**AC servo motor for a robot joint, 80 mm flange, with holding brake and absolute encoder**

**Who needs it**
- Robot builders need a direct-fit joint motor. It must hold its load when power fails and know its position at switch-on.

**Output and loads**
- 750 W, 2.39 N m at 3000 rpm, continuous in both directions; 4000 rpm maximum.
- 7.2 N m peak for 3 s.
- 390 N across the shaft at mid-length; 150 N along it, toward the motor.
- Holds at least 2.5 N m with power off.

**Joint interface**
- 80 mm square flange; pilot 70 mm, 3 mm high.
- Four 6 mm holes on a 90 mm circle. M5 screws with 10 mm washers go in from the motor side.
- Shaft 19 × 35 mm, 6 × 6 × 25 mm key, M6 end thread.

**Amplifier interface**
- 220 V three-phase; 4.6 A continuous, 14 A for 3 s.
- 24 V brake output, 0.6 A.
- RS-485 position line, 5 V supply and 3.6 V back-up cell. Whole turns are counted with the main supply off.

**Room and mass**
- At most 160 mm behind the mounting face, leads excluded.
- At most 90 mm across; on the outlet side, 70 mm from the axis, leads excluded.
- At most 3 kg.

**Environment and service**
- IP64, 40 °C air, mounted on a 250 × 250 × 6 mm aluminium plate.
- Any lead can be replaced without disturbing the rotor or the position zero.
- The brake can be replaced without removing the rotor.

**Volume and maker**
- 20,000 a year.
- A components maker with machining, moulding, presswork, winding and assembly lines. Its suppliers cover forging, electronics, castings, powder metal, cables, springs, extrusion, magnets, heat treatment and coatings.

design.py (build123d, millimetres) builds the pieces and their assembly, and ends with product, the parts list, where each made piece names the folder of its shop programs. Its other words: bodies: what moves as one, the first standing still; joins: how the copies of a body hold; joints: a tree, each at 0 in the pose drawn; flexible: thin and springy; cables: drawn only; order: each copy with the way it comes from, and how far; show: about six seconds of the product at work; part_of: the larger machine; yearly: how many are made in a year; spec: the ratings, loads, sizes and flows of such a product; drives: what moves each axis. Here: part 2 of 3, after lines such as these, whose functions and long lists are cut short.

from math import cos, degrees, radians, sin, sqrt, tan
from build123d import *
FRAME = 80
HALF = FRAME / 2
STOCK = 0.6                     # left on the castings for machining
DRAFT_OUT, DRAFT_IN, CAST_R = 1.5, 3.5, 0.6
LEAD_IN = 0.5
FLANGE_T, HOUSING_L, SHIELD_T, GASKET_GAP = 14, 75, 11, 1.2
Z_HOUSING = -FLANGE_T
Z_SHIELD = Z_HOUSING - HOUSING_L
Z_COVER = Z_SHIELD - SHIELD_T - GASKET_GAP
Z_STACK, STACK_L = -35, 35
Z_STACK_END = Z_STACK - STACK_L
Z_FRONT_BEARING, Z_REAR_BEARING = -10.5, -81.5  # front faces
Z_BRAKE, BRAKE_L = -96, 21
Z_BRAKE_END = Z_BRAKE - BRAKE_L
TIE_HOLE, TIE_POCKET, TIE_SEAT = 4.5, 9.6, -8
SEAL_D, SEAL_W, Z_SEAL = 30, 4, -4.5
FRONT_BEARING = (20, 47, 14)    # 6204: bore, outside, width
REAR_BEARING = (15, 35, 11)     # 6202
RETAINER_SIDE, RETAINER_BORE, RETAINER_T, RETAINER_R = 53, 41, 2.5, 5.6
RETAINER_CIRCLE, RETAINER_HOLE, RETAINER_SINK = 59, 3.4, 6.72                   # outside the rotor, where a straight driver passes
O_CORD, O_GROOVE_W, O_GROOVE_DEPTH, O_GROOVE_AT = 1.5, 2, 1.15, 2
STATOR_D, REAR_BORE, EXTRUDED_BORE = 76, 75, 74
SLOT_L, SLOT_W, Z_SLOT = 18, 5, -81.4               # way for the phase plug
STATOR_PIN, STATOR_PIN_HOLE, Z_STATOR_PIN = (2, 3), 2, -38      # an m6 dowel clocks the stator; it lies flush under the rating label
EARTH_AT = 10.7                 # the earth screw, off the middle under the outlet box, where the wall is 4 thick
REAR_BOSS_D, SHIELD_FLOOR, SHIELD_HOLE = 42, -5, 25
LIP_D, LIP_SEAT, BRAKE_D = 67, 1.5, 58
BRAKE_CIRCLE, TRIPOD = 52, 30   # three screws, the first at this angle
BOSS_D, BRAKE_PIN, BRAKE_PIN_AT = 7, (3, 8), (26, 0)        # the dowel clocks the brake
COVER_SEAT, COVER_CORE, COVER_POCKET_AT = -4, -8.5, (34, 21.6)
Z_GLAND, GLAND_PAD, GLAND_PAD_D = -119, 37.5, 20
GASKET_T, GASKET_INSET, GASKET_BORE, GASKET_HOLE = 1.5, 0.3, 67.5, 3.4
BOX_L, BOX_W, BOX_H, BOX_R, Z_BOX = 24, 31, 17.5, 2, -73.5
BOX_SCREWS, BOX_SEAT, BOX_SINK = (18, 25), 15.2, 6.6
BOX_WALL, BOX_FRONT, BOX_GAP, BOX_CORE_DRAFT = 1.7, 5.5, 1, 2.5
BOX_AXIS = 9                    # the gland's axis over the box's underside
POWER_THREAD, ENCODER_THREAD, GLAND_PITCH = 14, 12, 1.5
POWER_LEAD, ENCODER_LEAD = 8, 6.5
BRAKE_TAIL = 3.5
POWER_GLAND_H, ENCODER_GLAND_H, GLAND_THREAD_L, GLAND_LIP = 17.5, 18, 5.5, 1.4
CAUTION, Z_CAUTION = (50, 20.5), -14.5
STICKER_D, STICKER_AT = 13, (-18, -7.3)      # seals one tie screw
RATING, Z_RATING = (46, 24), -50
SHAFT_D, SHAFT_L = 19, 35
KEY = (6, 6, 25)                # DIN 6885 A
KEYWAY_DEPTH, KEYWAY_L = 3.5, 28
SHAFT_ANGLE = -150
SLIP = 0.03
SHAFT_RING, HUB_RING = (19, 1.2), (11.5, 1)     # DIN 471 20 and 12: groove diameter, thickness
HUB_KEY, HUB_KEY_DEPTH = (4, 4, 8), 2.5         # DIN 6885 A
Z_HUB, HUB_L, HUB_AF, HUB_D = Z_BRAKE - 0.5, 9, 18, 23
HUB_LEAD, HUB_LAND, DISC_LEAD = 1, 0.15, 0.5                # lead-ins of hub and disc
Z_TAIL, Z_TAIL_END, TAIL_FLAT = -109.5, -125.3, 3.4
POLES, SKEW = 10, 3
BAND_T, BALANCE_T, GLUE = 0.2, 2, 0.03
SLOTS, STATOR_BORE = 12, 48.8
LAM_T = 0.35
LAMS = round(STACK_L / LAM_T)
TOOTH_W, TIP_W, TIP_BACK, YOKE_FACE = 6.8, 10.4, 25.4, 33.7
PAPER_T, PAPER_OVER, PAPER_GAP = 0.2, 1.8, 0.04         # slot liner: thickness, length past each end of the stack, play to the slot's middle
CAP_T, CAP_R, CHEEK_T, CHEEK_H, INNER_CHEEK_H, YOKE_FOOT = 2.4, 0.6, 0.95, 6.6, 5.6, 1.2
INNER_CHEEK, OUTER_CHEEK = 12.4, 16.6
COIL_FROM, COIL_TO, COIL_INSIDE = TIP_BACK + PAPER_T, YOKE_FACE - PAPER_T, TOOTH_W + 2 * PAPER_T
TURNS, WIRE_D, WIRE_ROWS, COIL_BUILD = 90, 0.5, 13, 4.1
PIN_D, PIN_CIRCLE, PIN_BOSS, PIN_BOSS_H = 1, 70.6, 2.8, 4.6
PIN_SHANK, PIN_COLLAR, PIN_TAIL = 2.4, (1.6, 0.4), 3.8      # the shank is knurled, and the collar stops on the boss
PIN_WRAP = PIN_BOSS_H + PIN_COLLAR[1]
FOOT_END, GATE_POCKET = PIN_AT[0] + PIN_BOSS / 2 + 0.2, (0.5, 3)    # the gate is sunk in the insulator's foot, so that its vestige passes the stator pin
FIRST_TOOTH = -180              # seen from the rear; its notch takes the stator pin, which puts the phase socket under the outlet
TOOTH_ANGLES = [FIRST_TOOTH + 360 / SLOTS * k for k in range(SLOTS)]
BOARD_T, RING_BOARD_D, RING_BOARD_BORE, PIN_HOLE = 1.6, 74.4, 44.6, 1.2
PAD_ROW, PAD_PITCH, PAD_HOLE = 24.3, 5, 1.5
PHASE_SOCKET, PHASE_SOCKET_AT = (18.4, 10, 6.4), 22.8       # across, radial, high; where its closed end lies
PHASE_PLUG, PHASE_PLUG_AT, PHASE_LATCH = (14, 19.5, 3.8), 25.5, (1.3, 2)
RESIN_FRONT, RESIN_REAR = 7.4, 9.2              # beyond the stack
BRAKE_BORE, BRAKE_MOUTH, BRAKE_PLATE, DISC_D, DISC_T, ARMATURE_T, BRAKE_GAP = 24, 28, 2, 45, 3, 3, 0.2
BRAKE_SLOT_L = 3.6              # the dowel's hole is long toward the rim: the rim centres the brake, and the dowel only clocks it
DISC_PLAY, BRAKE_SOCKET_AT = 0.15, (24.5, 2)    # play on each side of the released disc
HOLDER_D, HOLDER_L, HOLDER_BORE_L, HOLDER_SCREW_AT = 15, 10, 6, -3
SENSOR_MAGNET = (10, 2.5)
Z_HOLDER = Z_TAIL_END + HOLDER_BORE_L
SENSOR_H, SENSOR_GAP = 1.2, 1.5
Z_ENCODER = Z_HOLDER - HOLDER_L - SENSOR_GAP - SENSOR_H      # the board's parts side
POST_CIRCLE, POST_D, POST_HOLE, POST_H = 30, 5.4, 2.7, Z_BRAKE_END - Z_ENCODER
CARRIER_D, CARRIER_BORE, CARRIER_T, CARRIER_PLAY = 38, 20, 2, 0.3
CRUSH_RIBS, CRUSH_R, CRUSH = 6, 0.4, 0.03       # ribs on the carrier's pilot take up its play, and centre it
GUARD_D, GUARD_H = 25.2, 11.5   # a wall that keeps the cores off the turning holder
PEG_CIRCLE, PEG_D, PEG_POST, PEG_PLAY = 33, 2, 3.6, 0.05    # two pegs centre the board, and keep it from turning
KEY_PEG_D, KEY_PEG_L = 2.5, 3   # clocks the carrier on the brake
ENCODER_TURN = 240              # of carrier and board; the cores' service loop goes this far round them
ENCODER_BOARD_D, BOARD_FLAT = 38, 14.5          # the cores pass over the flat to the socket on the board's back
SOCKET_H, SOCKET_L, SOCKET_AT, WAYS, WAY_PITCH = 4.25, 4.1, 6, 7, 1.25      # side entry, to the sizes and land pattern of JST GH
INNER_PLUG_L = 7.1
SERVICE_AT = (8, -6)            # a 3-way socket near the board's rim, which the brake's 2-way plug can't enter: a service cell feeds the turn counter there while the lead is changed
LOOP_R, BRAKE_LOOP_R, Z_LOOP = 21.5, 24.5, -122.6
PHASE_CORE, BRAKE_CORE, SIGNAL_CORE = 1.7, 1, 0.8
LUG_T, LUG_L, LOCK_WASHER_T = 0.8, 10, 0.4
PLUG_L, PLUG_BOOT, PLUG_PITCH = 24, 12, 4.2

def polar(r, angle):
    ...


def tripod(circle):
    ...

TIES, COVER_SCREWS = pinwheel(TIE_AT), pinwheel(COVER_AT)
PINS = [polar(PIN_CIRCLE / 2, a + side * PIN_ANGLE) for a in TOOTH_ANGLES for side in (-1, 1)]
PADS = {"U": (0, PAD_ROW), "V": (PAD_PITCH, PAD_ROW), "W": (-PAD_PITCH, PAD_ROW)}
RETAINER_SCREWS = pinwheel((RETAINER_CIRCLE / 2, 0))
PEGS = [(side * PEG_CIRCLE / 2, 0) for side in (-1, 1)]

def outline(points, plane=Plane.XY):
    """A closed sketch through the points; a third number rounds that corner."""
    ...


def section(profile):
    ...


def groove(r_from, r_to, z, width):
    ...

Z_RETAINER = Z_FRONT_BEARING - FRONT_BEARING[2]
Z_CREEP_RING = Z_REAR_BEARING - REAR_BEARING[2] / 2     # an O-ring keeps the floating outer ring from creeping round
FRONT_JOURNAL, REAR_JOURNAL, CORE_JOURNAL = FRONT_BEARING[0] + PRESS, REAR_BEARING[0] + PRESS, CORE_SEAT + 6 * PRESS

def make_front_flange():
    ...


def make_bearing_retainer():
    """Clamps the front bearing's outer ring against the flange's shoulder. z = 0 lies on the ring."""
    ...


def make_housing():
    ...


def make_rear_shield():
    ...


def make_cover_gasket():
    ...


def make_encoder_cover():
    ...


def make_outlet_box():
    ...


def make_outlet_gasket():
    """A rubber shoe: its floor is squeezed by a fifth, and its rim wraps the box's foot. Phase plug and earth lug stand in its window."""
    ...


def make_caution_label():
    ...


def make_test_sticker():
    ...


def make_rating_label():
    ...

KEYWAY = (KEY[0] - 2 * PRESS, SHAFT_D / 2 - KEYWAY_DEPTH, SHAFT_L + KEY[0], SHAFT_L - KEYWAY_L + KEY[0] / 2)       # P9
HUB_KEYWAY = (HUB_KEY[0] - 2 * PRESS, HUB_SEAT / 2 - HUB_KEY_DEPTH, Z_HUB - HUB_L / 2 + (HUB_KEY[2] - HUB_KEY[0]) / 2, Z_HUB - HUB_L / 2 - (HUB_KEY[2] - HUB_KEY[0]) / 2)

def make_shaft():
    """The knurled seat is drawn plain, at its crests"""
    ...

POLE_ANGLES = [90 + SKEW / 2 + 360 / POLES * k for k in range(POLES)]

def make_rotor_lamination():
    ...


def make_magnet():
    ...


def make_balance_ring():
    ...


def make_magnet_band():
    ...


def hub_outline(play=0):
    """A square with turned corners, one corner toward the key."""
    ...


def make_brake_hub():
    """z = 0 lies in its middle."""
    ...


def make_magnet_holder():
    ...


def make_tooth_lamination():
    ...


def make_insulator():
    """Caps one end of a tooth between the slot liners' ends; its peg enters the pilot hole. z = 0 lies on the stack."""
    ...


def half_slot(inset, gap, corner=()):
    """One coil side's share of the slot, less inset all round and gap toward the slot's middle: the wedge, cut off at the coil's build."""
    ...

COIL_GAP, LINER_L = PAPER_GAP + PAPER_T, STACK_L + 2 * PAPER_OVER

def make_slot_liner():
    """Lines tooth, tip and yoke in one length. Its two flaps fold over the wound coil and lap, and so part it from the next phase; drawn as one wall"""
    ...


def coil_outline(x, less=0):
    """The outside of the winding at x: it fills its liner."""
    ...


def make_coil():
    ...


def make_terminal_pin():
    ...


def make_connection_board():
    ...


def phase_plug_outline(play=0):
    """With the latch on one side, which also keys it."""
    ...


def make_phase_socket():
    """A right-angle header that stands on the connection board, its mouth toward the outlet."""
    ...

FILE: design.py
def make_phase_plug():
    with BuildPart() as plug:
        extrude(phase_plug_outline(), PHASE_PLUG[1])
        with Locations(Plane((0, PHASE_PLUG[1], 0), x_dir=(1, 0, 0), z_dir=(0, 1, 0))), GridLocations(PAD_PITCH, 0, 3, 1):
            Hole(PHASE_CORE / 2 + 0.05, 3)
    return plug.part


def wound_tooth():
    """The room that one wound tooth takes in the resin."""
    length, knee = STACK_L + 2 * CHEEK_H, half_slot(PAPER_T, COIL_GAP)[3][0]
    liner = half_slot(0, -PAPER_GAP)[2:]
    with BuildPart() as room:
        loft([coil_outline(x) for x in (COIL_FROM, knee, COIL_TO)], ruled=True)
        extrude(outline(liner + [(x, -y) for x, y in liner[::-1]]), LINER_L / 2, both=True)
        for start, end, width, high in ((STATOR_BORE / 2 - 2, TIP_BACK, TIP_W, STACK_L), (TIP_BACK - CHEEK_T - 0.2, COIL_FROM, INNER_CHEEK, STACK_L + 2 * INNER_CHEEK_H),
                                        (COIL_TO, YOKE_FACE + CHEEK_T, OUTER_CHEEK, length), (YOKE_FACE, FOOT_END, INNER_CHEEK + 0.4, length)):
            with Locations((start, 0)):
                Box(end - start, width, high, align=(Align.MIN, Align.CENTER, Align.CENTER))
    return room.part


def make_potting():
    """Cast under vacuum round a plug in the bore; other plugs keep the socket's mouth and the earth screw's hole free."""
    end, board = STACK_L / 2, STACK_L / 2 + CHEEK_H
    with BuildPart() as resin:
        revolve(section([(STATOR_BORE / 2, -end - RESIN_FRONT), (STATOR_D / 2, -end - RESIN_FRONT), (STATOR_D / 2, -end), (REAR_BORE / 2, -end), (REAR_BORE / 2, end + RESIN_REAR),
                         (PAD_ROW + 2, end + RESIN_REAR), (PAD_ROW + 2, board + BOARD_T), (RING_BOARD_D / 2, board + BOARD_T), (RING_BOARD_D / 2, board),
                         (STATOR_BORE / 2, board)]), Axis.Z)
        with BuildSketch(Plane.XY.offset(-end)):            # the yoke
            Circle(STATOR_D)
            RegularPolygon(YOKE_FACE, SLOTS, major_radius=False, rotation=FIRST_TOOTH + 180 / SLOTS, mode=Mode.SUBTRACT)
        extrude(amount=STACK_L, mode=Mode.SUBTRACT)
        with PolarLocations(0, SLOTS, FIRST_TOOTH):
            add(wound_tooth(), mode=Mode.SUBTRACT)
        with BuildSketch(Plane.XY.offset(board + BOARD_T)):
            with Locations(*PINS):
                Circle(PIN_D / 2)
        extrude(amount=PIN_WRAP + PIN_TAIL - CHEEK_H - BOARD_T, mode=Mode.SUBTRACT)
        with Locations((0, PHASE_SOCKET_AT, board + BOARD_T)):
            Box(*PHASE_SOCKET, align=(Align.CENTER, Align.MIN, Align.MIN), mode=Mode.SUBTRACT)
        with Locations(*[(x, y, board) for x, y in PADS.values()]):
            Cylinder(PAD_HOLE / 2, 0.7, align=(Align.CENTER, Align.CENTER, Align.MAX), mode=Mode.SUBTRACT)
        with BuildSketch(Plane((-EARTH_AT, HALF, Z_STACK - end - Z_BOX), z_dir=(0, 1, 0))):
            Circle(3 / 2)
        extrude(amount=-4.4, mode=Mode.SUBTRACT)
    return resin.part


# ================================================================ brake and encoder
def socket_width(ways):
    return (ways - 1) * WAY_PITCH + 4.5


def latched_socket(ways):
    """Its mouth is toward +z, and its -y side lies on what carries it."""
    with BuildPart() as socket:
        Box(socket_width(ways), SOCKET_H, SOCKET_L, align=(Align.CENTER, Align.CENTER, Align.MIN))
        with Locations((0, 0, 1)):
            Box(socket_width(ways) - 2, SOCKET_H - 1.4, SOCKET_L, align=(Align.CENTER, Align.CENTER, Align.MIN), mode=Mode.SUBTRACT)
        with Locations((0, SOCKET_H / 2, 1)):               # keyway for the latch
            Box(2.5, 2, SOCKET_L, align=(Align.CENTER, Align.CENTER, Align.MIN), mode=Mode.SUBTRACT)
    return socket.part


def latched_plug(ways, core):
    with BuildPart() as plug:
        Box(socket_width(ways) - 1.97, SOCKET_H - 1.37, INNER_PLUG_L - 1, align=(Align.CENTER, Align.CENTER, Align.MIN))
        with Locations((0, SOCKET_H / 2 - 0.5, 0)):
            Box(2.4, 1, INNER_PLUG_L - 1, align=(Align.CENTER, Align.CENTER, Align.MIN))
        with Locations((0, 0, INNER_PLUG_L - 1)), GridLocations(WAY_PITCH, 0, ways, 1):
            Hole(core / 2 + 0.05, 1.5)
    return plug.part


BRAKE_SOCKET = Location(Plane((*BRAKE_SOCKET_AT, -BRAKE_L - SOCKET_H / 2), x_dir=(-1, 0, 0), z_dir=(0, -1, 0)))


def make_brake():
    """End plate, three spacers, armature and coil body of a spring-applied brake, with the coil's socket on its back. z = 0 lies on the shield."""
    r, armature = (BRAKE_D - 0.05) / 2, -BRAKE_PLATE - DISC_T - 2 * DISC_PLAY
    body = armature - ARMATURE_T - BRAKE_GAP
    with BuildPart() as brake:
        revolve(section([(BRAKE_MOUTH / 2, 0), (r - 0.4, 0), (r, -0.4), (r, -BRAKE_PLATE), (BRAKE_MOUTH / 2, -BRAKE_PLATE)]), Axis.Z)
        revolve(section([(BRAKE_MOUTH / 2, armature), (r, armature), (r, body + BRAKE_GAP), (BRAKE_MOUTH / 2, body + BRAKE_GAP)]), Axis.Z)
        revolve(section([(BRAKE_BORE / 2 + 1, body), (r, body), (r, 1 - BRAKE_L), (r - 1, -BRAKE_L), (BRAKE_BORE / 2 + LEAD_IN, -BRAKE_L),
                         (BRAKE_BORE / 2, LEAD_IN - BRAKE_L), (BRAKE_BORE / 2, body - 2), (BRAKE_BORE / 2 + 1, body - 2)]), Axis.Z)
        with BuildSketch(Plane.XY.offset(-BRAKE_PLATE)):
            with Locations(*tripod(BRAKE_CIRCLE)):
                Circle(5.5 / 2)
        extrude(amount=body + BRAKE_PLATE)
        with Locations(*tripod(BRAKE_CIRCLE)):
            Hole(3.4 / 2)
        with BuildSketch():
            with Locations(BRAKE_PIN_AT):
                SlotOverall(BRAKE_SLOT_L, BRAKE_PIN[0] + SLIP)
        extrude(amount=-BRAKE_PLATE, mode=Mode.SUBTRACT)
        with BuildSketch(Plane.XY.offset(-BRAKE_L)):
            with Locations(*tripod(POST_CIRCLE)):
                Circle(2.5 / 2)
            with Locations(polar(PEG_CIRCLE / 2, 90 + ENCODER_TURN)):
                Circle((KEY_PEG_D + PEG_PLAY) / 2)
        extrude(amount=6, mode=Mode.SUBTRACT)
        add(BRAKE_SOCKET * latched_socket(2))
    return brake.part


def make_brake_disc():
    with BuildPart() as disc:
        Cylinder(DISC_D / 2, DISC_T, align=(Align.CENTER, Align.CENTER, Align.MIN))
        extrude(hub_outline(0.08), DISC_T, mode=Mode.SUBTRACT)
        chamfer([edge for face in disc.faces().filter_by(Plane.XY) for edge in face.inner_wires()[0].edges()], DISC_LEAD)
    return disc.part


def make_encoder_carrier():
    """z = 0 lies on the brake's back. The pilot enters the brake's bore, and one peg its dowel hole; two more pegs stand in the board."""
    pilot, bore = (BRAKE_BORE - CARRIER_PLAY) / 2, CARRIER_BORE / 2
    with BuildPart() as rib:
        revolve(section([(0, 0), (CRUSH_R, 0), (CRUSH_R, 1.8), (CRUSH_R / 4, 2.5), (0, 2.5)]), Axis.Z)
    with BuildPart() as carrier:
        revolve(section([(bore + 0.1, 3), (pilot - 0.4, 3), (pilot, 2.6), (pilot, 0), (CARRIER_D / 2, 0), (CARRIER_D / 2 - 0.1, -CARRIER_T), (GUARD_D / 2 + 0.15, -CARRIER_T),
                         (GUARD_D / 2, -GUARD_H), (bore + 0.6, -GUARD_H), (bore, -CARRIER_T)]), Axis.Z)
        with PolarLocations(BRAKE_BORE / 2 + CRUSH - CRUSH_R, CRUSH_RIBS):
            add(rib.part)
        with BuildSketch(Plane.XY.offset(-CARRIER_T)):
            with Locations(*tripod(POST_CIRCLE)):
                Circle(POST_D / 2 + 0.25)
            with Locations(*PEGS):
                Circle(PEG_POST / 2 + 0.25)
        extrude(amount=CARRIER_T - POST_H, taper=1)
        with Locations(*[(x, y, -POST_H) for x, y in PEGS]):
            Cylinder(PEG_D / 2, BOARD_T + 0.6, align=(Align.CENTER, Align.CENTER, Align.MAX))
        with Locations((0, PEG_CIRCLE / 2)):
            Cylinder(KEY_PEG_D / 2, KEY_PEG_L, align=(Align.CENTER, Align.CENTER, Align.MIN))
        ends = carrier.edges().filter_by(GeomType.CIRCLE).group_by(Axis.Z)
        chamfer([edge for edge in ends[0] + ends[-1] if edge.radius < KEY_PEG_D], 0.3)
        with Locations(*tripod(POST_CIRCLE)):
            Cone(POST_HOLE / 2, POST_HOLE / 2 + 0.15, POST_H, align=(Align.CENTER, Align.CENTER, Align.MAX), mode=Mode.SUBTRACT)
    return carrier.part


def make_encoder_board():
    with BuildPart() as board:
        Cylinder(ENCODER_BOARD_D / 2, BOARD_T, align=(Align.CENTER, Align.CENTER, Align.MIN))
        split(bisect_by=Plane((0, BOARD_FLAT, 0), z_dir=(0, -1, 0)))
        with Locations(*tripod(POST_CIRCLE)):
            Hole(POST_HOLE / 2)
        with Locations(*PEGS):
            Hole((PEG_D + PEG_PLAY) / 2)
    return board.part


def make_angle_sensor():
    """TSSOP-16."""
    with BuildPart() as chip:
        Box(4.4, 5, SENSOR_H, align=(Align.CENTER, Align.CENTER, Align.MIN))
        with GridLocations(0, 0.65, 1, 8):
            Box(6.4, 0.25, 0.3, align=(Align.CENTER, Align.CENTER, Align.MIN))
    return chip.part


# ================================================================ standard parts
def ball_track(bearing):
    """The balls' pitch radius, and their own."""
    bore, outside, _ = bearing
    return (bore + outside) / 4, 0.145 * (outside - bore)


def inner_ring(bearing):
    bore, outside, width = bearing
    pitch, ball = ball_track(bearing)
    r, land = bore / 2, (bore + 0.32 * (outside - bore)) / 2
    with BuildPart() as part:
        revolve(section([(r + 0.4, 0), (land, 0), (land, width), (r + 0.4, width), (r, width - 0.4), (r, 0.4)]), Axis.Z)
        with Locations((0, 0, width / 2)):
            Torus(pitch, ball + 0.02, mode=Mode.SUBTRACT)
    return part.part


def outer_ring(bearing):
    """With its balls and both seals."""
    bore, outside, width = bearing
    pitch, ball = ball_track(bearing)
    lip, land, r = (bore + 0.32 * (outside - bore)) / 2 + 0.05, (outside - 0.32 * (outside - bore)) / 2, outside / 2
    with BuildPart() as part:
        revolve(section([(lip, 0.4), (land, 0.4), (land, 0), (r - 0.5, 0), (r, 0.5), (r, width - 0.5), (r - 0.5, width), (land, width), (land, width - 0.4),
                         (lip, width - 0.4), (lip, width - 1.2), (land, width - 1.2), (land, 1.2), (lip, 1.2)]), Axis.Z)
        with Locations((0, 0, width / 2)):      # the balls and their cage as one ring
            Torus(pitch, ball)
    return part.part


def snap_ring(size, width, lug):
    """As it sits in its groove on the shaft."""
    d, thickness = size
    with BuildPart() as part:
        with BuildSketch():
            with Locations((0, -width / 4)):
                Circle(d / 2 + 0.75 * width)
            with Locations(*[polar(d / 2 + 0.55 * lug, 90 + side * degrees(0.8 * lug / (d / 2))) for side in (-1, 1)]):
                Circle(0.44 * lug)
                Circle(0.2 * lug, mode=Mode.SUBTRACT)
            Circle(d / 2, mode=Mode.SUBTRACT)
            Rectangle(0.5 * lug, d, align=(Align.CENTER, Align.MIN), mode=Mode.SUBTRACT)
        extrude(amount=thickness)
    return part.part


def dowel(size):
    d, length = size
    with BuildPart() as pin:
        Cylinder(d / 2, length, align=(Align.CENTER, Align.CENTER, Align.MIN))
        chamfer(pin.edges().filter_by(GeomType.CIRCLE), 0.1 * d)
    return pin.part


WAVE_ROOM = Z_REAR_BEARING - REAR_BEARING[2] - Z_SHIELD - SHIELD_FLOOR


def make_wave_washer():
    """Three waves, 2.4 high when free: 100 N in their room of 1.5. Drawn 0.3 higher than that room"""
    middle, width, thickness, rise = REAR_BEARING[1] / 2 - 1.9, 3.2, 0.5, (WAVE_ROOM + 0.3 - 0.5) / 2
    with BuildPart() as washer:
        for wave in range(3):
            for angle in range(120 * wave, 120 * wave + 121, 10):
                with BuildSketch(Plane.XZ.rotated((0, 0, angle))):
                    with Locations((middle, rise * cos(radians(3 * angle)))):
                        Rectangle(width, thickness)
            loft()
    return washer.part


def make_lip_seal():
    r, shaft = SEAL_D / 2 + 0.05, FRONT_JOURNAL / 2
    with BuildPart() as seal:
        revolve(section([(shaft + 0.6, 0), (r, 0), (r, SEAL_W - 0.4), (r - 0.4, SEAL_W), (r - 1.3, SEAL_W), (r - 1.3, 1), (shaft + 1.8, 1),
                         (shaft + 1.4, SEAL_W - 0.3), (shaft + 0.3, SEAL_W - 0.3), (shaft - 0.15, SEAL_W - 1.1), (shaft + 0.6, 1)]), Axis.Z)
    return seal.part


def o_ring(bore):
    with BuildPart() as part:
        Torus((bore + O_CORD) / 2, O_CORD / 2)
    return part.part


def parallel_key(size):
    width, height, length = size
    with BuildPart() as key:
        with BuildSketch(Plane((0, 0, 0), x_dir=(0, 0, 1), z_dir=(0, 1, 0))):
            SlotOverall(length, width)
        extrude(amount=height)
        chamfer(key.edges().group_by(Axis.Y)[-1], 0.3)
    return key.part


def shank(d, length):
    return [(0, -length), (0.38 * d, -length), (d / 2, 0.12 * d - length), (d / 2, 0)]


def cap_screw(d, length):
    head, socket = {3: (5.5, 2.5), 4: (7, 3)}[d]
    with BuildPart() as screw:
        revolve(section([*shank(d, length), (head / 2, 0), (head / 2, 0.9 * d), (head / 2 - 0.09 * d, d), (0, d)]), Axis.Z)
        with BuildSketch(Plane.XY.offset(d)):
            RegularPolygon(socket / 2, 6, major_radius=False)
        extrude(amount=-0.55 * d, mode=Mode.SUBTRACT)
    return screw.part


def pan_screw(d, length, washer=0):
    head, high = {2.5: (5, 2.1), 3: (5.6, 2.4)}[d]
    under = [(head / 2 + 0.3, 0), (head / 2 + 0.3, washer), (head / 2, washer)] if washer else [(head / 2, 0)]
    with BuildPart() as screw:
        revolve(section([*shank(d, length), *under, (head / 2, washer + high, 0.55 * high), (0, washer + high)]), Axis.Z)
        with BuildSketch(Plane.XY.offset(washer + high)):
            Rectangle(d, 0.25 * d)
            Rectangle(0.25 * d, d)
        extrude(amount=-0.55 * high, mode=Mode.SUBTRACT)
    return screw.part


def sunk_screw(length):
    """M3; z = 0 lies on its head."""
    with BuildPart() as screw:
        revolve(section([*shank(3, length)[:-1], (3 / 2, (3 - RETAINER_SINK) / 2), (RETAINER_SINK / 2, 0), (0, 0)]), Axis.Z)
        with BuildSketch():
            RegularPolygon(2 / 2, 6, major_radius=False)
        extrude(amount=-1.3, mode=Mode.SUBTRACT)
    return screw.part


SET_SCREW_L = 4


def make_set_screw():
    with BuildPart() as screw:
        revolve(section([*shank(3, SET_SCREW_L), (0, 0)]), Axis.Z)
        with BuildSketch():
            RegularPolygon(1.5 / 2, 6, major_radius=False)
        extrude(amount=-1.5, mode=Mode.SUBTRACT)
    return screw.part


def gland(thread, cable, across, corners, collar, nut, height, mouth, crown):
    """A dome-nut cable gland, with a lip standing round the lead; its thread points to -z."""
    nose, lip = height - GLAND_LIP, mouth / 2 - 0.6
    with BuildPart() as part:
        with BuildSketch():
            RegularPolygon(across / 2, 6, major_radius=False)
            Circle(corners / 2, mode=Mode.INTERSECT)
        extrude(amount=nut)
        revolve(section(groove(corners, thread / 2 + 1, collar + 0.3, 0.6)), Axis.Z, mode=Mode.SUBTRACT)
        with BuildSketch(Plane.XZ):
            with BuildLine():
                Polyline((across / 2, nut), (thread / 2, nut), (thread / 2, -GLAND_THREAD_L), (0, -GLAND_THREAD_L), (0, height), (lip - 0.3, height), (lip, height - 0.3),
                         (lip, nose), (mouth / 2, nose))
                RadiusArc((mouth / 2, nose), (across / 2, nut), crown)
            make_face()
        revolve(axis=Axis.Z)
        revolve(section([(0, height), (cable / 2 + 0.5, height), (cable / 2 + 0.02, height - 0.5), (cable / 2 + 0.02, collar),
                         (thread / 2 - 1.5, collar), (thread / 2 - 1.5, -GLAND_THREAD_L), (0, -GLAND_THREAD_L)]), Axis.Z, mode=Mode.SUBTRACT)
    return part.part


def make_power_gland():
    return gland(POWER_THREAD, POWER_LEAD, 18, 19.6, 3.5, 11.5, POWER_GLAND_H, 13.5, 9)


def make_encoder_gland():
    return gland(ENCODER_THREAD, ENCODER_LEAD, 17, 18.6, 1.7, 10, ENCODER_GLAND_H, 10.7, 40)


def plug_size(ways):
    return ways * PLUG_PITCH + 3.5


def lead_plug(columns, rows, pins, cable):
    """A keyed, latched plug with a slip-on boot; its lead enters at the origin, along +x."""
    width, height = plug_size(columns), plug_size(rows)
    with BuildPart() as plug:
        with BuildSketch(Plane.YZ):
            Circle(cable / 2 + 1)
        extrude(amount=PLUG_BOOT, taper=-3)
        with BuildSketch(Plane.YZ.offset(PLUG_BOOT)):
            RectangleRounded(width, height, 1)
        extrude(amount=PLUG_L)
        with Locations((PLUG_BOOT + PLUG_L / 3, 0, height / 2)):        # latch, which also keys it
            Box(3, 4, 2.4, align=(Align.MIN, Align.CENTER, Align.MIN))
            with Locations((-4, 0, 1.4)):
                Box(2 * PLUG_L / 3 + 2, 4, 1, align=(Align.MIN, Align.CENTER, Align.MIN))
        ways = [((k % columns - (columns - 1) / 2) * PLUG_PITCH, ((rows - 1) / 2 - k // columns) * PLUG_PITCH) for k in range(columns * rows)]
        with BuildSketch(Plane.YZ.offset(PLUG_BOOT + PLUG_L)):
            with Locations(*ways):
                RectangleRounded(PLUG_PITCH - 0.8, PLUG_PITCH - 0.8, 0.8)
            with Locations(*ways[:pins]):
                Circle(0.6, mode=Mode.SUBTRACT)
        extrude(amount=-8, mode=Mode.SUBTRACT)
        with BuildSketch(Plane.YZ):
            Circle(cable / 2 + 0.02)
        extrude(amount=PLUG_BOOT / 2, mode=Mode.SUBTRACT)
    return plug.part


def make_earth_lug():
    with BuildPart() as lug:
        with BuildSketch():
            Circle(3)
            Rectangle(2, LUG_L - 3, align=(Align.CENTER, Align.MIN))
            Circle(1.6, mode=Mode.SUBTRACT)
        extrude(amount=LUG_T)
        with BuildSketch(Plane((0, LUG_L, 1.5), z_dir=(0, -1, 0))):
            Circle(1.5)
            Circle(PHASE_CORE / 2 + 0.02, mode=Mode.SUBTRACT)
        extrude(amount=5)
    return lug.part


def make_lock_washer():
    with BuildPart() as washer:
        with BuildSketch():
            Circle(2.3)
            with PolarLocations(2.4, 8):
                Rectangle(1.2, 0.9)
            Circle(1.6, mode=Mode.SUBTRACT)
        extrude(amount=LOCK_WASHER_T)
    return washer.part


def make_sensor_magnet():
    with BuildPart() as magnet:
        Cylinder(SENSOR_MAGNET[0] / 2, SENSOR_MAGNET[1], align=(Align.CENTER, Align.CENTER, Align.MIN))
        chamfer(magnet.edges().filter_by(GeomType.CIRCLE), 0.15)
    return magnet.part


# ================================================================ places
MOTOR = Location(Plane((0, 0, HALF), x_dir=(0, 1, 0), z_dir=(1, 0, 0)))
ROTOR = MOTOR * Rot(0, 0, SHAFT_ANGLE)
OVER = Rot(0, 180, 0)           # turned to face the rear
STATOR = MOTOR * Pos(0, 0, Z_STACK - STACK_L / 2) * OVER
TEETH = [STATOR * Rot(0, 0, a) for a in TOOTH_ANGLES]
PACKS = [ROTOR * Pos(0, 0, Z_STACK - STACK_L / 2), ROTOR * Pos(0, 0, Z_STACK - STACK_L / 2) * OVER]      # from the middle outward
BOX = Pos(Z_BOX, 0, FRAME + BOX_GAP)
EARTH = Pos(Z_BOX, EARTH_AT, FRAME) * Rot(0, 0, 180)
ENCODER = MOTOR * Rot(0, 0, ENCODER_TURN)
BOARD_SOCKET = ENCODER * Location(Plane((0, SOCKET_AT, Z_ENCODER - BOARD_T - SOCKET_H / 2), x_dir=(1, 0, 0), z_dir=(0, 1, 0)))
SERVICE_SOCKET = ENCODER * Location(Plane((*SERVICE_AT, Z_ENCODER - BOARD_T - SOCKET_H / 2), x_dir=(-1, 0, 0), z_dir=(0, -1, 0)))
COIL_SOCKET = MOTOR * Pos(0, 0, Z_BRAKE) * BRAKE_SOCKET
POWER_PLUG = Pos(-68, HALF + 8, plug_size(2) / 2)
ENCODER_PLUG = Pos(-150, HALF + 10, plug_size(3) / 2)
BRAKE_PLUG = Pos(-150, HALF + 26, plug_size(1) / 2)

if __name__ == "__main__":
    tooth, core, insulator, coil, pin = make_tooth_lamination(), make_rotor_lamination(), make_insulator(), make_coil(), make_terminal_pin()
    magnet, balance, liner, retainer_screw = make_magnet(), make_balance_ring(), make_slot_liner(), sunk_screw(8)
    tie_screw, cover_screw, brake_screw = cap_screw(4, 90), cap_screw(3, 12), cap_screw(3, 25)
    box_screw, board_screw = pan_screw(2.5, 19.5, 0.5), pan_screw(2.5, 20)
    flange_top = HALF - (STICKER_AT[1] - Z_HOUSING + STOCK) * tan(radians(DRAFT_OUT - 0.2))
    assembly = Compound(children=[
        MOTOR * make_front_flange(),  # Front flange-1
        MOTOR * Pos(0, 0, Z_HOUSING) * make_housing(),  # Housing-1
        MOTOR * Pos(0, 0, Z_SHIELD) * make_rear_shield(),  # Rear shield-1
        MOTOR * Pos(0, 0, Z_COVER - (GASKET_T - GASKET_GAP) / 2) * make_cover_gasket(),  # Cover gasket-1
        MOTOR * Pos(0, 0, Z_COVER) * make_encoder_cover(),  # Encoder cover-1
        BOX * make_outlet_box(),  # Outlet box-1
        BOX * Pos(0, 0, -BOX_GAP) * make_outlet_gasket(),  # Outlet gasket-1
        BOX * Pos(BOX_L / 2, 0, BOX_AXIS) * Rot(0, 90, 0) * Rot(0, 0, 90) * make_power_gland(),  # Power gland-1
        Pos(Z_GLAND, 0, HALF + GLAND_PAD) * Rot(0, 0, 12) * make_encoder_gland(),  # Encoder gland-1
        POWER_PLUG * lead_plug(2, 2, 4, POWER_LEAD),  # Power plug-1
        ENCODER_PLUG * lead_plug(3, 3, WAYS, ENCODER_LEAD),  # Encoder plug-1
        BRAKE_PLUG * lead_plug(2, 1, 2, BRAKE_TAIL),  # Brake plug-1
        Pos(Z_CAUTION, -HALF, HALF) * Rot(90, 0, 0) * make_caution_label(),  # Caution label-1
        Pos(STICKER_AT[1], STICKER_AT[0], HALF + flange_top) * Rot(0, DRAFT_OUT - 0.2, 0) * make_test_sticker(),  # Test sticker-1
        Pos(Z_RATING, HALF, HALF) * Rot(-90, 0, 0) * make_rating_label(),  # Rating label-1
        *[MOTOR * Pos(x, y, TIE_SEAT) * tie_screw for x, y in TIES],  # Tie screw
        *[MOTOR * Pos(x, y, Z_COVER + COVER_SEAT) * OVER * cover_screw for x, y in COVER_SCREWS],  # Cover screw
        *[BOX * place * Pos(0, 0, BOX_SEAT) * box_screw for place in GridLocations(*BOX_SCREWS, 2, 2)],  # Box screw
        MOTOR * Pos(0, 0, Z_HOUSING - O_GROOVE_AT) * o_ring(STATOR_D - 2 * O_CORD),  # Front O-ring-1
        MOTOR * Pos(0, 0, Z_SHIELD + O_GROOVE_AT) * o_ring(REAR_BORE - 2 * O_CORD),  # Rear O-ring-1
        MOTOR * Pos(0, 0, Z_SEAL - SEAL_W) * make_lip_seal(),  # Lip seal-1
        MOTOR * Pos(0, 0, Z_RETAINER) * outer_ring(FRONT_BEARING),  # Front bearing outer ring-1
        ROTOR * Pos(0, 0, Z_RETAINER) * inner_ring(FRONT_BEARING),  # Front bearing inner ring-1
        MOTOR * Pos(0, 0, Z_REAR_BEARING - REAR_BEARING[2]) * outer_ring(REAR_BEARING),  # Rear bearing outer ring-1
        ROTOR * Pos(0, 0, Z_REAR_BEARING - REAR_BEARING[2]) * inner_ring(REAR_BEARING),  # Rear bearing inner ring-1
        MOTOR * Pos(0, 0, Z_CREEP_RING) * o_ring(REAR_BEARING[1] - 0.5),  # Bearing O-ring-1
        MOTOR * Pos(0, 0, Z_RETAINER) * OVER * make_bearing_retainer(),  # Bearing retainer-1
        *[MOTOR * Pos(x, y, Z_RETAINER - RETAINER_T) * OVER * retainer_screw for x, y in RETAINER_SCREWS],  # Retainer screw
        ROTOR * Pos(0, 0, Z_FRONT_BEARING) * snap_ring(SHAFT_RING, 2.6, 4),  # Shaft snap ring-1
        MOTOR * Pos(0, 0, Z_SHIELD + SHIELD_FLOOR + WAVE_ROOM / 2) * make_wave_washer(),  # Wave washer-1
        *[place * Pos(0, 0, k * LAM_T - STACK_L / 2) * tooth for place in TEETH for k in range(LAMS)],  # Tooth lamination
        *[place * Rot(turn, 0, 0) * Pos(0, 0, STACK_L / 2) * insulator for place in TEETH for turn in (0, 180)],  # Insulator
        *[place * Rot(turn, 0, 0) * liner for place in TEETH for turn in (0, 180)],  # Slot liner
        *[place * coil for place in TEETH],  # Coil
        *[STATOR * Pos(x, y, STACK_L / 2 + PIN_BOSS_H) * pin for x, y in PINS],  # Terminal pin
        STATOR * Pos(0, 0, STACK_L / 2 + CHEEK_H) * make_connection_board(),  # Connection board-1
        STATOR * Pos(0, 0, STACK_L / 2 + CHEEK_H + BOARD_T) * make_phase_socket(),  # Phase socket-1
        MOTOR * Pos(0, PHASE_PLUG_AT, Z_SLOT) * OVER * make_phase_plug(),  # Phase plug-1
        MOTOR * Pos(HALF, 0, Z_STATOR_PIN) * Rot(0, -90, 0) * dowel(STATOR_PIN),  # Stator pin-1
        STATOR * make_potting(),  # Potting-1
        ROTOR * make_shaft(),  # Shaft-1
        ROTOR * Pos(0, KEYWAY[1], SHAFT_L - KEYWAY_L + KEY[2] / 2) * parallel_key(KEY),  # Shaft key-1
        *[pack * Pos(0, 0, k * LAM_T) * core for pack in PACKS for k in range(LAMS // 2)],  # Rotor lamination
        *[pack * Rot(0, 0, a) * magnet for pack in PACKS for a in POLE_ANGLES],  # Rotor magnet
        *[pack * Pos(0, 0, STACK_L / 2) * balance for pack in PACKS],  # Balance ring
        ROTOR * Pos(0, 0, Z_STACK_END - BALANCE_T) * make_magnet_band(),  # Magnet band-1
        ROTOR * Pos(0, HUB_KEYWAY[1], Z_HUB - HUB_L / 2) * parallel_key(HUB_KEY),  # Hub key-1
        ROTOR * Pos(0, 0, Z_HUB - HUB_L / 2) * make_brake_hub(),  # Brake hub-1
        ROTOR * Pos(0, 0, Z_HUB - HUB_L - HUB_RING[1]) * snap_ring(HUB_RING, 1.8, 3.3),  # Hub snap ring-1
        MOTOR * Pos(*BRAKE_PIN_AT, Z_BRAKE - BRAKE_PIN[1] / 2) * dowel(BRAKE_PIN),  # Brake pin-1
        MOTOR * Pos(0, 0, Z_BRAKE) * make_brake(),  # Brake-1
        COIL_SOCKET * Pos(0, 0, 1) * latched_plug(2, BRAKE_CORE),  # Brake coil plug-1
        ROTOR * Pos(0, 0, Z_BRAKE - BRAKE_PLATE - DISC_T - DISC_PLAY) * make_brake_disc(),  # Brake disc-1
        *[MOTOR * Pos(x, y, Z_BRAKE_END) * OVER * brake_screw for x, y in tripod(BRAKE_CIRCLE)],  # Brake screw
        ROTOR * Pos(0, 0, Z_HOLDER) * make_magnet_holder(),  # Magnet holder-1
        ROTOR * Pos(0, TAIL_FLAT + SET_SCREW_L, Z_HOLDER + HOLDER_SCREW_AT) * Rot(-90, 0, 0) * make_set_screw(),  # Set screw-1
        ROTOR * Pos(0, 0, Z_HOLDER - HOLDER_L) * make_sensor_magnet(),  # Encoder magnet-1
        ENCODER * Pos(0, 0, Z_BRAKE_END) * make_encoder_carrier(),  # Encoder carrier-1
        ENCODER * Pos(0, 0, Z_ENCODER - BOARD_T) * make_encoder_board(),  # Encoder board-1
        ENCODER * Pos(0, 0, Z_ENCODER) * make_angle_sensor(),  # Angle sensor-1

        BOARD_SOCKET * latched_socket(WAYS),  # Board socket-1
        SERVICE_SOCKET * latched_socket(3),  # Service socket-1
        BOARD_SOCKET * Pos(0, 0, 1) * latched_plug(WAYS, SIGNAL_CORE),  # Board plug-1
        *[MOTOR * Pos(x, y, Z_ENCODER - BOARD_T) * OVER * board_screw for x, y in tripod(POST_CIRCLE)],  # Board screw
        EARTH * make_lock_washer(),  # Lock washer-1
        EARTH * Pos(0, 0, LOCK_WASHER_T) * make_earth_lug(),  # Earth lug-1
        EARTH * Pos(0, 0, LOCK_WASHER_T + LUG_T) * pan_screw(3, 5),  # Earth screw-1
    ])


# ================================================================ leads
FRONT, REAR, TOP = [1, 0, 0], [-1, 0, 0], [0, 0, 1]


def at(u, v, w, du, dv, dw):
    """A cable's point and direction, given across, up and along the motor's axis."""
    return ["frame", [w, u, HALF + v], [dw, du, dv]]


def arch(rise, fall, plug):
    """From a rising lead, over and down through the points of fall (x, y, z, lean), to the plug that lies on the floor."""
    (x, y, z), (px, py, pz) = rise, plug.position
    span = Vector(fall[0][0] - x, fall[0][1] - y)
    return [["frame", [x + span.X / 2, y + span.Y / 2, z + span.length / 2], list(span.normalized())], *[["frame", list(point), [lean, 0, -1]] for *point, lean in fall],
            ["frame", [px, py, pz], [1, 0, 0]], ["frame", [px + PLUG_BOOT / 2, py, pz], [1, 0, 0]]]


V_POWER, Z_POWER = HALF + BOX_GAP + BOX_AXIS, Z_BOX + BOX_L / 2       # the power gland's axis and seat
Z_JACKET, V_JACKET = Z_POWER + 1, GLAND_PAD + 3                       # where the jackets end, inside the glands
V_PLUG, V_LUG = PHASE_PLUG_AT + PHASE_PLUG[1], HALF + LOCK_WASHER_T + 1.5      # where the cores enter the phase plug and the earth lug


def on(place, point, way):
    """A cable's point and direction, given in the coordinates of a placed piece."""
    start = (place * Pos(point)).position
    return ["frame", list(start), list((place * Pos(point) * Pos(way)).position - start)]


def from_power_gland(u, v):
    return [at(u, V_POWER + v, Z_JACKET, 0, 0, -1), at(u, V_POWER + v, Z_POWER - GLAND_THREAD_L, 0, 0, -1)]


def phase_core(phase, u, v):
    """From the end of the jacket, in an arch through the box, down into the phase plug."""
    way = -PADS[phase][0]
    return [*from_power_gland(u, v), at(way, V_PLUG + 6, Z_SLOT + 6, 0, 0, -1), at(way, V_PLUG, Z_SLOT, 0, -1, 0), at(way, V_PLUG - 3, Z_SLOT, 0, -1, 0)]


def service_loop(u, row, r, last):
    """From the end of the encoder lead's jacket, down the gland and round the carrier to the angle last: the slack that lets the cover come 60 mm off."""
    return [at(u, V_JACKET, Z_GLAND + row, 0, -1, 0), at(u, GLAND_PAD - GLAND_THREAD_L, Z_GLAND - 1.2 + row, -0.15, -1, -0.3),
            *[at(*polar(r, a), Z_LOOP + row, *polar(1, a + 90), 0) for a in (*range(120, last - 20, 45), last)]]


def into_plug(socket, x):
    return [on(socket, (x, 0, INNER_PLUG_L), (0, 0, -1)), on(socket, (x, 0, INNER_PLUG_L - 1.5), (0, 0, -1))]


def signal_core(k):
    place = k - (WAYS - 1) / 2
    x = -place * WAY_PITCH
    return [*service_loop(0, place * 0.85, LOOP_R, ENCODER_TURN + 55), *[on(ENCODER, (x, BOARD_FLAT + 2, Z_ENCODER + z), (0, 0, -1)) for z in (2, -0.3)], *into_plug(BOARD_SOCKET, x)]


def brake_core(side):
    return [*service_loop(-1.2, side * 0.55, BRAKE_LOOP_R, ENCODER_TURN + 55), *into_plug(COIL_SOCKET, side * WAY_PITCH / 2)]


# The earth core is the longest, so that a pull on the lead parts it last
EARTH_CORE = [*from_power_gland(0, 1.8), at(-5, V_POWER + 4, Z_BOX + 1, -1, 0, -0.2), at(-10.7, V_POWER - 2, Z_BOX, 0, -1, 0), at(-4.7, V_LUG, Z_BOX, 1, 0, 0),
              at(EARTH_AT - LUG_L, V_LUG, Z_BOX, 1, 0, 0), at(EARTH_AT - LUG_L + 4, V_LUG, Z_BOX, 1, 0, 0)]
POWER_RISE, ENCODER_RISE = (-30, 0, 124), (Z_GLAND, 0, 120)
POWER_FALL = [(-79, 65, 126, -0.1), (-86, 65, 98, -0.35), (-102, 58, 40, 0)]
ENCODER_FALL = [(-182, 53, 120, 0), (-182, 53, 43, 0)]

# Supply and wiring. The amplifier stands in its cabinet, behind a breaker, and trips on overcurrent and overload; the motor has no fuse of its own.
# The stop button opens the amplifier's safe torque off input, and drops the brake's 24 V.
#   Motor:   220 V three-phase from the amplifier, 4.6 A rated, 14 A for three seconds: power plug 1 U, 2 V, 3 W, cores of 0.75 mm2 to the phase plug,
#            which goes through the housing's slot into its socket on the connection board.
#   Earth:   power plug 4, 0.75 mm2 to the lug on a bare spot of the housing, under the outlet box. Bare joint faces carry it on to flange, shield and cover, and its studs to the box.
#   Encoder: 5 V, 0.1 A from the amplifier, and 3.6 V, 15 uA from its back-up cell: encoder plug 1 screen, 2 +5 V, 3 0 V, 4 data+, 5 data-,
#            6 battery+, 7 battery-, cores of 0.08 mm2 to the same ways of the board's socket. A low-leakage diode keeps the 5 V from charging the cell,
#            and every chip lies behind a series diode, which guards it against swapped leads.
#   Service: 3.6 V from a service cell, only while the encoder lead is changed: service socket 1 battery+, 2 unconnected, 3 battery-, with a diode of its own, so that neither cell charges the other.
#   Brake:   24 V DC, 0.45 A from the amplifier's brake output, which has the coil's suppressor: brake plug 1 and 2, cores of 0.14 mm2 to the plug on the brake's back.
#            This twisted pair lies in the encoder lead's jacket, outside the signals' screen, and so stays apart from the mains; it leaves as a tail at the far end
# All cores are insulated with ETFE for 150 C, and both jackets are of cross-linked polyolefin for 125 C.
# Both leads are drawn as a jacket up to their gland, and as single cores from there on
CABLES = [
    {"d": POWER_LEAD, "finish": "black rubber", "through": [
        at(0, V_POWER, Z_JACKET, 0, 0, 1), at(0, V_POWER, Z_POWER + POWER_GLAND_H - 1, 0, 0, 1), ["frame", [-35, 0, 101], [0.33, 0, 1]],
        ["frame", list(POWER_RISE), [0.1, 0, 1]], *arch(POWER_RISE, POWER_FALL, POWER_PLUG)]},
    {"d": ENCODER_LEAD, "finish": "black rubber", "through": [
        at(0, V_JACKET, Z_GLAND, 0, 1, 0), ["frame", list(ENCODER_RISE), [0, 0, 1]], *arch(ENCODER_RISE, ENCODER_FALL, ENCODER_PLUG)]},
    {"d": BRAKE_TAIL, "finish": "black rubber", "through": [
        ["frame", list(ENCODER_FALL[-1][:3]), [0, 0, -1]], on(BRAKE_PLUG, (0, 0, 0), FRONT), on(BRAKE_PLUG, (PLUG_BOOT / 2, 0, 0), FRONT)]},
    {"d": PHASE_CORE, "finish": "red plastic", "through": phase_core("U", 0, -1)},
    {"d": PHASE_CORE, "finish": "white plastic", "through": phase_core("V", -1.9, -0.3)},
    {"d": PHASE_CORE, "finish": "black plastic", "through": phase_core("W", 1.9, -0.3)},
    {"d": PHASE_CORE, "finish": "green plastic", "through": EARTH_CORE},
    *[{"d": BRAKE_CORE, "finish": "yellow plastic", "through": brake_core(side)} for side in (-1, 1)],
    *[{"d": SIGNAL_CORE, "finish": f"{colour} plastic", "through": signal_core(k)}
      for k, colour in enumerate(("yellow", "brown", "white", "blue", "black", "red", "grey"))],
]


# ================================================================ joins and order
def copies(name, count, first=1):
    return [f"{name}-{k}" for k in range(first, first + count)]


def chain(names, how):
    return [[a, b, how] for a, b in zip(names, names[1:])]


KEY_SIDE = list(ROTOR.y_axis.direction)
STACKS = [copies("Tooth lamination", LAMS, 1 + t * LAMS) for t in range(SLOTS)]
FRONT_PACK, REAR_PACK = copies("Rotor lamination", LAMS // 2), copies("Rotor lamination", LAMS // 2, LAMS // 2 + 1)     # from the middle outward
MAGNETS, PIN_NAMES = copies("Rotor magnet", 2 * POLES), copies("Terminal pin", 2 * SLOTS)


def put(names, way, travel):
    return {"put": [names] if isinstance(names, str) else names, "from": way, "travel": travel}


def in_die(name, sheets, way):
    """A pack. Its sheets meet in the die: each stroke presses one onto the last, and the pack leaves the press as one part."""
    return {"group": name, "steps": [{"put": [sheets[0]]}, *[put(sheet, way, 5) for sheet in sheets[1:]]]}


def tooth_steps(t):
    side = TEETH[t].y_axis.direction
    return [in_die(f"stack {t + 1}", STACKS[t], REAR), {"put": [f"@stack {t + 1}"]},
            put(f"Insulator-{2 * t + 1}", REAR, 12), put(f"Insulator-{2 * t + 2}", FRONT, 12), put(PIN_NAMES[2 * t:2 * t + 2], REAR, 10),
            put(f"Slot liner-{2 * t + 1}", list(side), 10), put(f"Slot liner-{2 * t + 2}", list(-side), 10), {"put": [f"Coil-{t + 1}"], "in_place": "wound"}]


STATOR_STEPS = [*[step for t in range(SLOTS) for step in ({"group": f"tooth {t + 1}", "steps": tooth_steps(t)}, put(f"@tooth {t + 1}", REAR, 55))],
                {"group": "connection", "steps": [{"put": ["Connection board-1"]}, put("Phase socket-1", REAR, 10)]}, put("@connection", REAR, 15)]
ROTOR_STEPS = [     # the balance rings go on hot; the rotor is balanced by drilling them before the bearings go on, and the drillings are left off
    {"put": ["Shaft-1"]}, put("Balance ring-1", REAR, 100),
    in_die("front pack", FRONT_PACK, FRONT), put("@front pack", REAR, 100), in_die("rear pack", REAR_PACK, REAR), put("@rear pack", REAR, 100),
    *[put(name, list((pack * Rot(0, 0, a)).x_axis.direction), 10) for name, (pack, a) in zip(MAGNETS, [(p, a) for p in PACKS for a in POLE_ANGLES])],
    put("Balance ring-2", REAR, 65), {"put": ["Magnet band-1"], "in_place": "wound"},
    put(["Rear bearing inner ring-1", "Rear bearing outer ring-1"], REAR, 50), put("Hub key-1", KEY_SIDE, 10), put("Brake hub-1", REAR, 35), put("Hub snap ring-1", REAR, 25),
    put("Bearing retainer-1", FRONT, 70), put(["Front bearing inner ring-1", "Front bearing outer ring-1"], FRONT, 65), put("Shaft snap ring-1", FRONT, 50)]
DRIVE_END_STEPS = [
    # The flange lies face down on the anvil, warmed to 80 C, which opens its seat by 0.06, and the rotor is lowered into it. A tube of 49 bore passes over the rotor
    # and seats the bearing by the retainer, which lies on the outer ring, so that no force goes through the balls. The retainer's screws follow from the same side
    {"put": ["Front flange-1"]}, put("Lip seal-1", REAR, 30), put("Front O-ring-1", REAR, 20),
    {"group": "rotor", "steps": ROTOR_STEPS}, put("@rotor", REAR, 70), put(copies("Retainer screw", 4), REAR, 60)]
SHIELD_STEPS = [{"put": ["Rear shield-1"]}, put("Brake pin-1", REAR, 15), put("Rear O-ring-1", FRONT, 15), put("Wave washer-1", FRONT, 20), put("Bearing O-ring-1", FRONT, 15)]
# No wire hangs on the motor until it is closed. Both leads come as tested harnesses, with their plugs, and with gland and cover or box slid back along the jacket;
# these are drawn up once the plugs are in, and the glands tightened. Every screw is set with medium thread lock.
ORDER = [
    # The housing, at 150 C, is 0.13 larger than the stator
    {"put": ["Housing-1"]}, put("Stator pin-1", [0, 1, 0], 10), {"group": "stator", "steps": STATOR_STEPS}, put("@stator", FRONT, 75), {"put": ["Potting-1"], "in_place": "poured"},
    {"group": "drive end", "steps": DRIVE_END_STEPS}, put("@drive end", FRONT, 120),
    {"group": "shield", "steps": SHIELD_STEPS}, put("@shield", REAR, 50), put(copies("Tie screw", 4), FRONT, 100),
    # The brake goes on released, with 24 V on its socket, so that the disc floats onto the hub's lead-in
    put(["Brake-1", "Brake disc-1"], REAR, 35), put(copies("Brake screw", 3), REAR, 40),
    {"group": "holder", "steps": [{"put": ["Magnet holder-1"]}, put("Encoder magnet-1", REAR, 10)]}, put("@holder", REAR, 15), put("Set screw-1", KEY_SIDE, 10),
    put("Encoder carrier-1", REAR, 20),
    {"group": "encoder", "steps": [{"put": ["Encoder board-1"]}, put("Angle sensor-1", FRONT, 10), put("Board socket-1", REAR, 10), put("Service socket-1", REAR, 10)]},
    put("@encoder", REAR, 20), put(copies("Board screw", 3), REAR, 25), put("Cover gasket-1", REAR, 45),
    put("Board plug-1", list(BOARD_SOCKET.z_axis.direction), 10), put("Brake coil plug-1", list(COIL_SOCKET.z_axis.direction), 6),
    put("Encoder cover-1", REAR, 50), put(copies("Cover screw", 4), REAR, 40), put("Encoder gland-1", TOP, 20),
    put("Outlet gasket-1", TOP, 10), put("Lock washer-1", TOP, 15), put("Earth lug-1", TOP, 15), put("Earth screw-1", TOP, 20), put("Phase plug-1", TOP, 25),
    {"group": "outlet", "steps": [{"put": ["Outlet box-1"]}, put("Power gland-1", FRONT, 15)]}, put("@outlet", TOP, 25),
    put(copies("Box screw", 4), TOP, 25), put(["Power plug-1", "Encoder plug-1", "Brake plug-1"], TOP, 20), put("Shaft key-1", KEY_SIDE, 10),
    put("Caution label-1", [0, -1, 0], 10), put("Rating label-1", [0, 1, 0], 10), put("Test sticker-1", TOP, 10),
]

JOINS = [
    *[join for stack in STACKS for join in chain(stack, "press")],
    *chain([stack[LAMS // 2] for stack in STACKS + STACKS[:1]], "weld"), [STACKS[0][0], "Housing-1", "press"],
    *[join for pack in (FRONT_PACK, REAR_PACK) for join in chain(pack, "press") + [[pack[0], "Shaft-1", "press"]]],
    *[join for k, name in enumerate(MAGNETS) for join in ([name, FRONT_PACK[-1] if k < POLES else REAR_PACK[-1], "magnet"], [name, "Magnet band-1", "glue"])],
    *[[name, "Shaft-1", "press"] for name in ("Balance ring-1", "Balance ring-2", "Front bearing inner ring-1", "Rear bearing inner ring-1", "Shaft key-1", "Hub key-1", "Brake hub-1")],
    ["Magnet band-1", "Balance ring-1", "glue"], ["Magnet band-1", "Balance ring-2", "glue"],
    *[[f"Coil-{k // 2 + 1}", f"Insulator-{k + 1}", "tie"] for k in range(2 * SLOTS)],
    *[join for k, name in enumerate(PIN_NAMES) for join in ([name, f"Insulator-{k // 2 * 2 + 1}", "press"], [name, f"Coil-{k // 2 + 1}", "solder"], [name, "Connection board-1", "solder"])],
    ["Potting-1", "Housing-1", "glue"], ["Potting-1", "Connection board-1", "glue"], ["Phase socket-1", "Connection board-1", "solder"],
    ["Stator pin-1", "Housing-1", "press"], ["Brake pin-1", "Rear shield-1", "press"], ["Front bearing outer ring-1", "Front flange-1", "press"],
    ["Lip seal-1", "Front flange-1", "press"], ["Encoder magnet-1", "Magnet holder-1", "glue"],
    ["Angle sensor-1", "Encoder board-1", "solder"], ["Board socket-1", "Encoder board-1", "solder"], ["Service socket-1", "Encoder board-1", "solder"],
    # The plugs latch; the latches' barbs are left off
    ["Board plug-1", "Board socket-1", "press"], ["Brake coil plug-1", "Brake-1", "press"], ["Phase plug-1", "Phase socket-1", "press"],
    ["Caution label-1", "Housing-1", "glue"], ["Rating label-1", "Housing-1", "glue"], ["Test sticker-1", "Front flange-1", "glue"],
]


def male(d, pitch, length):
    return [{"male": True, "d": d, "pitch": pitch, "from": [0, 0, 0], "to": [0, 0, -length]}]


BRAKE = "spring-applied holding brake 58 x 21, 3.2 N m, 24 V DC 11 W, with dowel holes and a 2-way socket rated 150 C"
BLACK = "#1c1f24 paint"

product = {
    "name": "AC servo motor, 80 mm flange, 750 W, with brake and absolute encoder",
    "yearly": 20000,
    "pieces": {
        "Front flange": {"folder": "front_flange", "material": "aluminium A380", "finish": "aluminium"},      # its turned faces are bright, its sides painted black
        "Bearing retainer": {"folder": "bearing_retainer", "material": "steel DC01", "finish": "zinc steel"},
        "Housing": {"folder": "housing", "material": "aluminium 6063-T6", "finish": BLACK},
        "Rear shield": {"folder": "rear_shield", "material": "aluminium A380", "finish": BLACK},
        "Cover gasket": {"folder": "cover_gasket", "material": "silicone", "finish": "black rubber"},
        "Encoder cover": {"folder": "encoder_cover", "material": "aluminium A380", "finish": BLACK},
        "Outlet box": {"folder": "outlet_box", "material": "aluminium A380", "finish": BLACK},
        "Outlet gasket": {"folder": "outlet_gasket", "material": "silicone", "finish": "black rubber"},
        "Caution label": {"folder": "caution_label", "material": "PET", "finish": "#e2dcbc plastic"},
        "Test sticker": {"folder": "test_sticker", "material": "PET", "finish": "#7fd6a0 plastic"},
        "Rating label": {"folder": "rating_label", "material": "PET", "finish": "#d0d2d4 plastic"},
        # Both laminations are of fully processed strip, with a C5 insulating coat on both faces
        "Tooth lamination": {"folder": "tooth_lamination", "material": "electrical steel M270-35A", "finish": "steel"},
        "Insulator": {"folder": "insulator", "material": "PBT-GF30 V0", "finish": "#e8e4d4 plastic"},
        "Terminal pin": {"folder": "terminal_pin", "material": "brass C260", "finish": "tin"},
        "Connection board": {"folder": "connection_board", "material": "FR4", "finish": "green plastic"},
        "Shaft": {"folder": "shaft", "material": "alloy steel 42CrMo4", "finish": "steel"},
        "Rotor lamination": {"folder": "rotor_lamination", "material": "electrical steel M270-35A", "finish": "steel"},
        "Balance ring": {"folder": "balance_ring", "material": "brass C260", "finish": "brass"},
        "Brake hub": {"folder": "brake_hub", "material": "sintered steel", "finish": "steel"},
        "Magnet holder": {"folder": "magnet_holder", "material": "brass C360", "finish": "brass"},
        "Encoder carrier": {"folder": "encoder_carrier", "material": "PBT-GF30", "finish": "black plastic"},
        "Encoder board": {"folder": "encoder_board", "material": "FR4", "finish": "green plastic"},
        # Wire, slot paper, resin and tape are bought, and are wound, folded, poured and cured in place; each is drawn as one body
        "Coil": {"bought": f"enamelled copper winding wire 0.5 mm, grade 2, class F, {TURNS} turns", "material": "copper", "finish": "copper", "grams": 16.5},
        "Slot liner": {"bought": "slot insulation paper NMN 0.2 mm, class F, slit and creased", "material": "aramid paper", "finish": "#efe6c8 plastic", "grams": 0.2},
        "Potting": {"bought": "filled epoxy potting resin, class F", "material": "epoxy resin", "finish": "#3a3632 plastic", "grams": 32},
        "Rotor magnet": {"bought": "arc magnet NdFeB N45SH, 11.7 x 17.5 x 3, nickel plated", "material": "NdFeB", "finish": "nickel", "grams": 4.2},
        "Magnet band": {"bought": "glass-fibre banding tape with epoxy resin", "material": "glass fibre", "finish": "#c9b77a plastic", "grams": 2.2},
        # Each bearing is one unit, with C3 clearance, and polyurea grease and two ACM seals for 150 C; its balls and seals are drawn with the outer ring
        "Front bearing outer ring": {"bought": "BEARING 6204", "grams": 76},
        "Front bearing inner ring": {"bought": "BEARING 6204", "grams": 30},
        "Rear bearing outer ring": {"bought": "BEARING 6202", "grams": 32},
        "Rear bearing inner ring": {"bought": "BEARING 6202", "grams": 13},
        "Shaft snap ring": {"bought": "external circlip DIN 471 20 x 1.2", "material": "spring steel", "finish": "blackened steel", "flexible": True},
        "Hub snap ring": {"bought": "external circlip DIN 471 12 x 1", "material": "spring steel", "finish": "blackened steel", "flexible": True},
        "Wave washer": {"bought": "wave spring washer 34.4 x 28 x 0.5, three waves, 2.4 high when free", "material": "spring steel", "finish": "blackened steel", "flexible": True},
        "Lip seal": {"bought": "radial shaft seal 20 x 30 x 4, FKM", "material": "rubber FKM", "finish": "black rubber", "grams": 2.5},
        "Front O-ring": {"bought": "ORING 73x1.5", "material": "rubber FKM"},
        "Rear O-ring": {"bought": "ORING 72x1.5", "material": "rubber FKM"},
        "Bearing O-ring": {"bought": "ORING 34.5x1.5", "material": "rubber FKM"},
        "Stator pin": {"bought": "ISO2338 2x3"},
        "Brake pin": {"bought": "ISO2338 3x8"},
        "Shaft key": {"bought": "parallel key DIN 6885 A 6 x 6 x 25", "material": "steel C45", "finish": "steel"},
        "Hub key": {"bought": "parallel key DIN 6885 A 4 x 4 x 8", "material": "steel C45", "finish": "steel"},
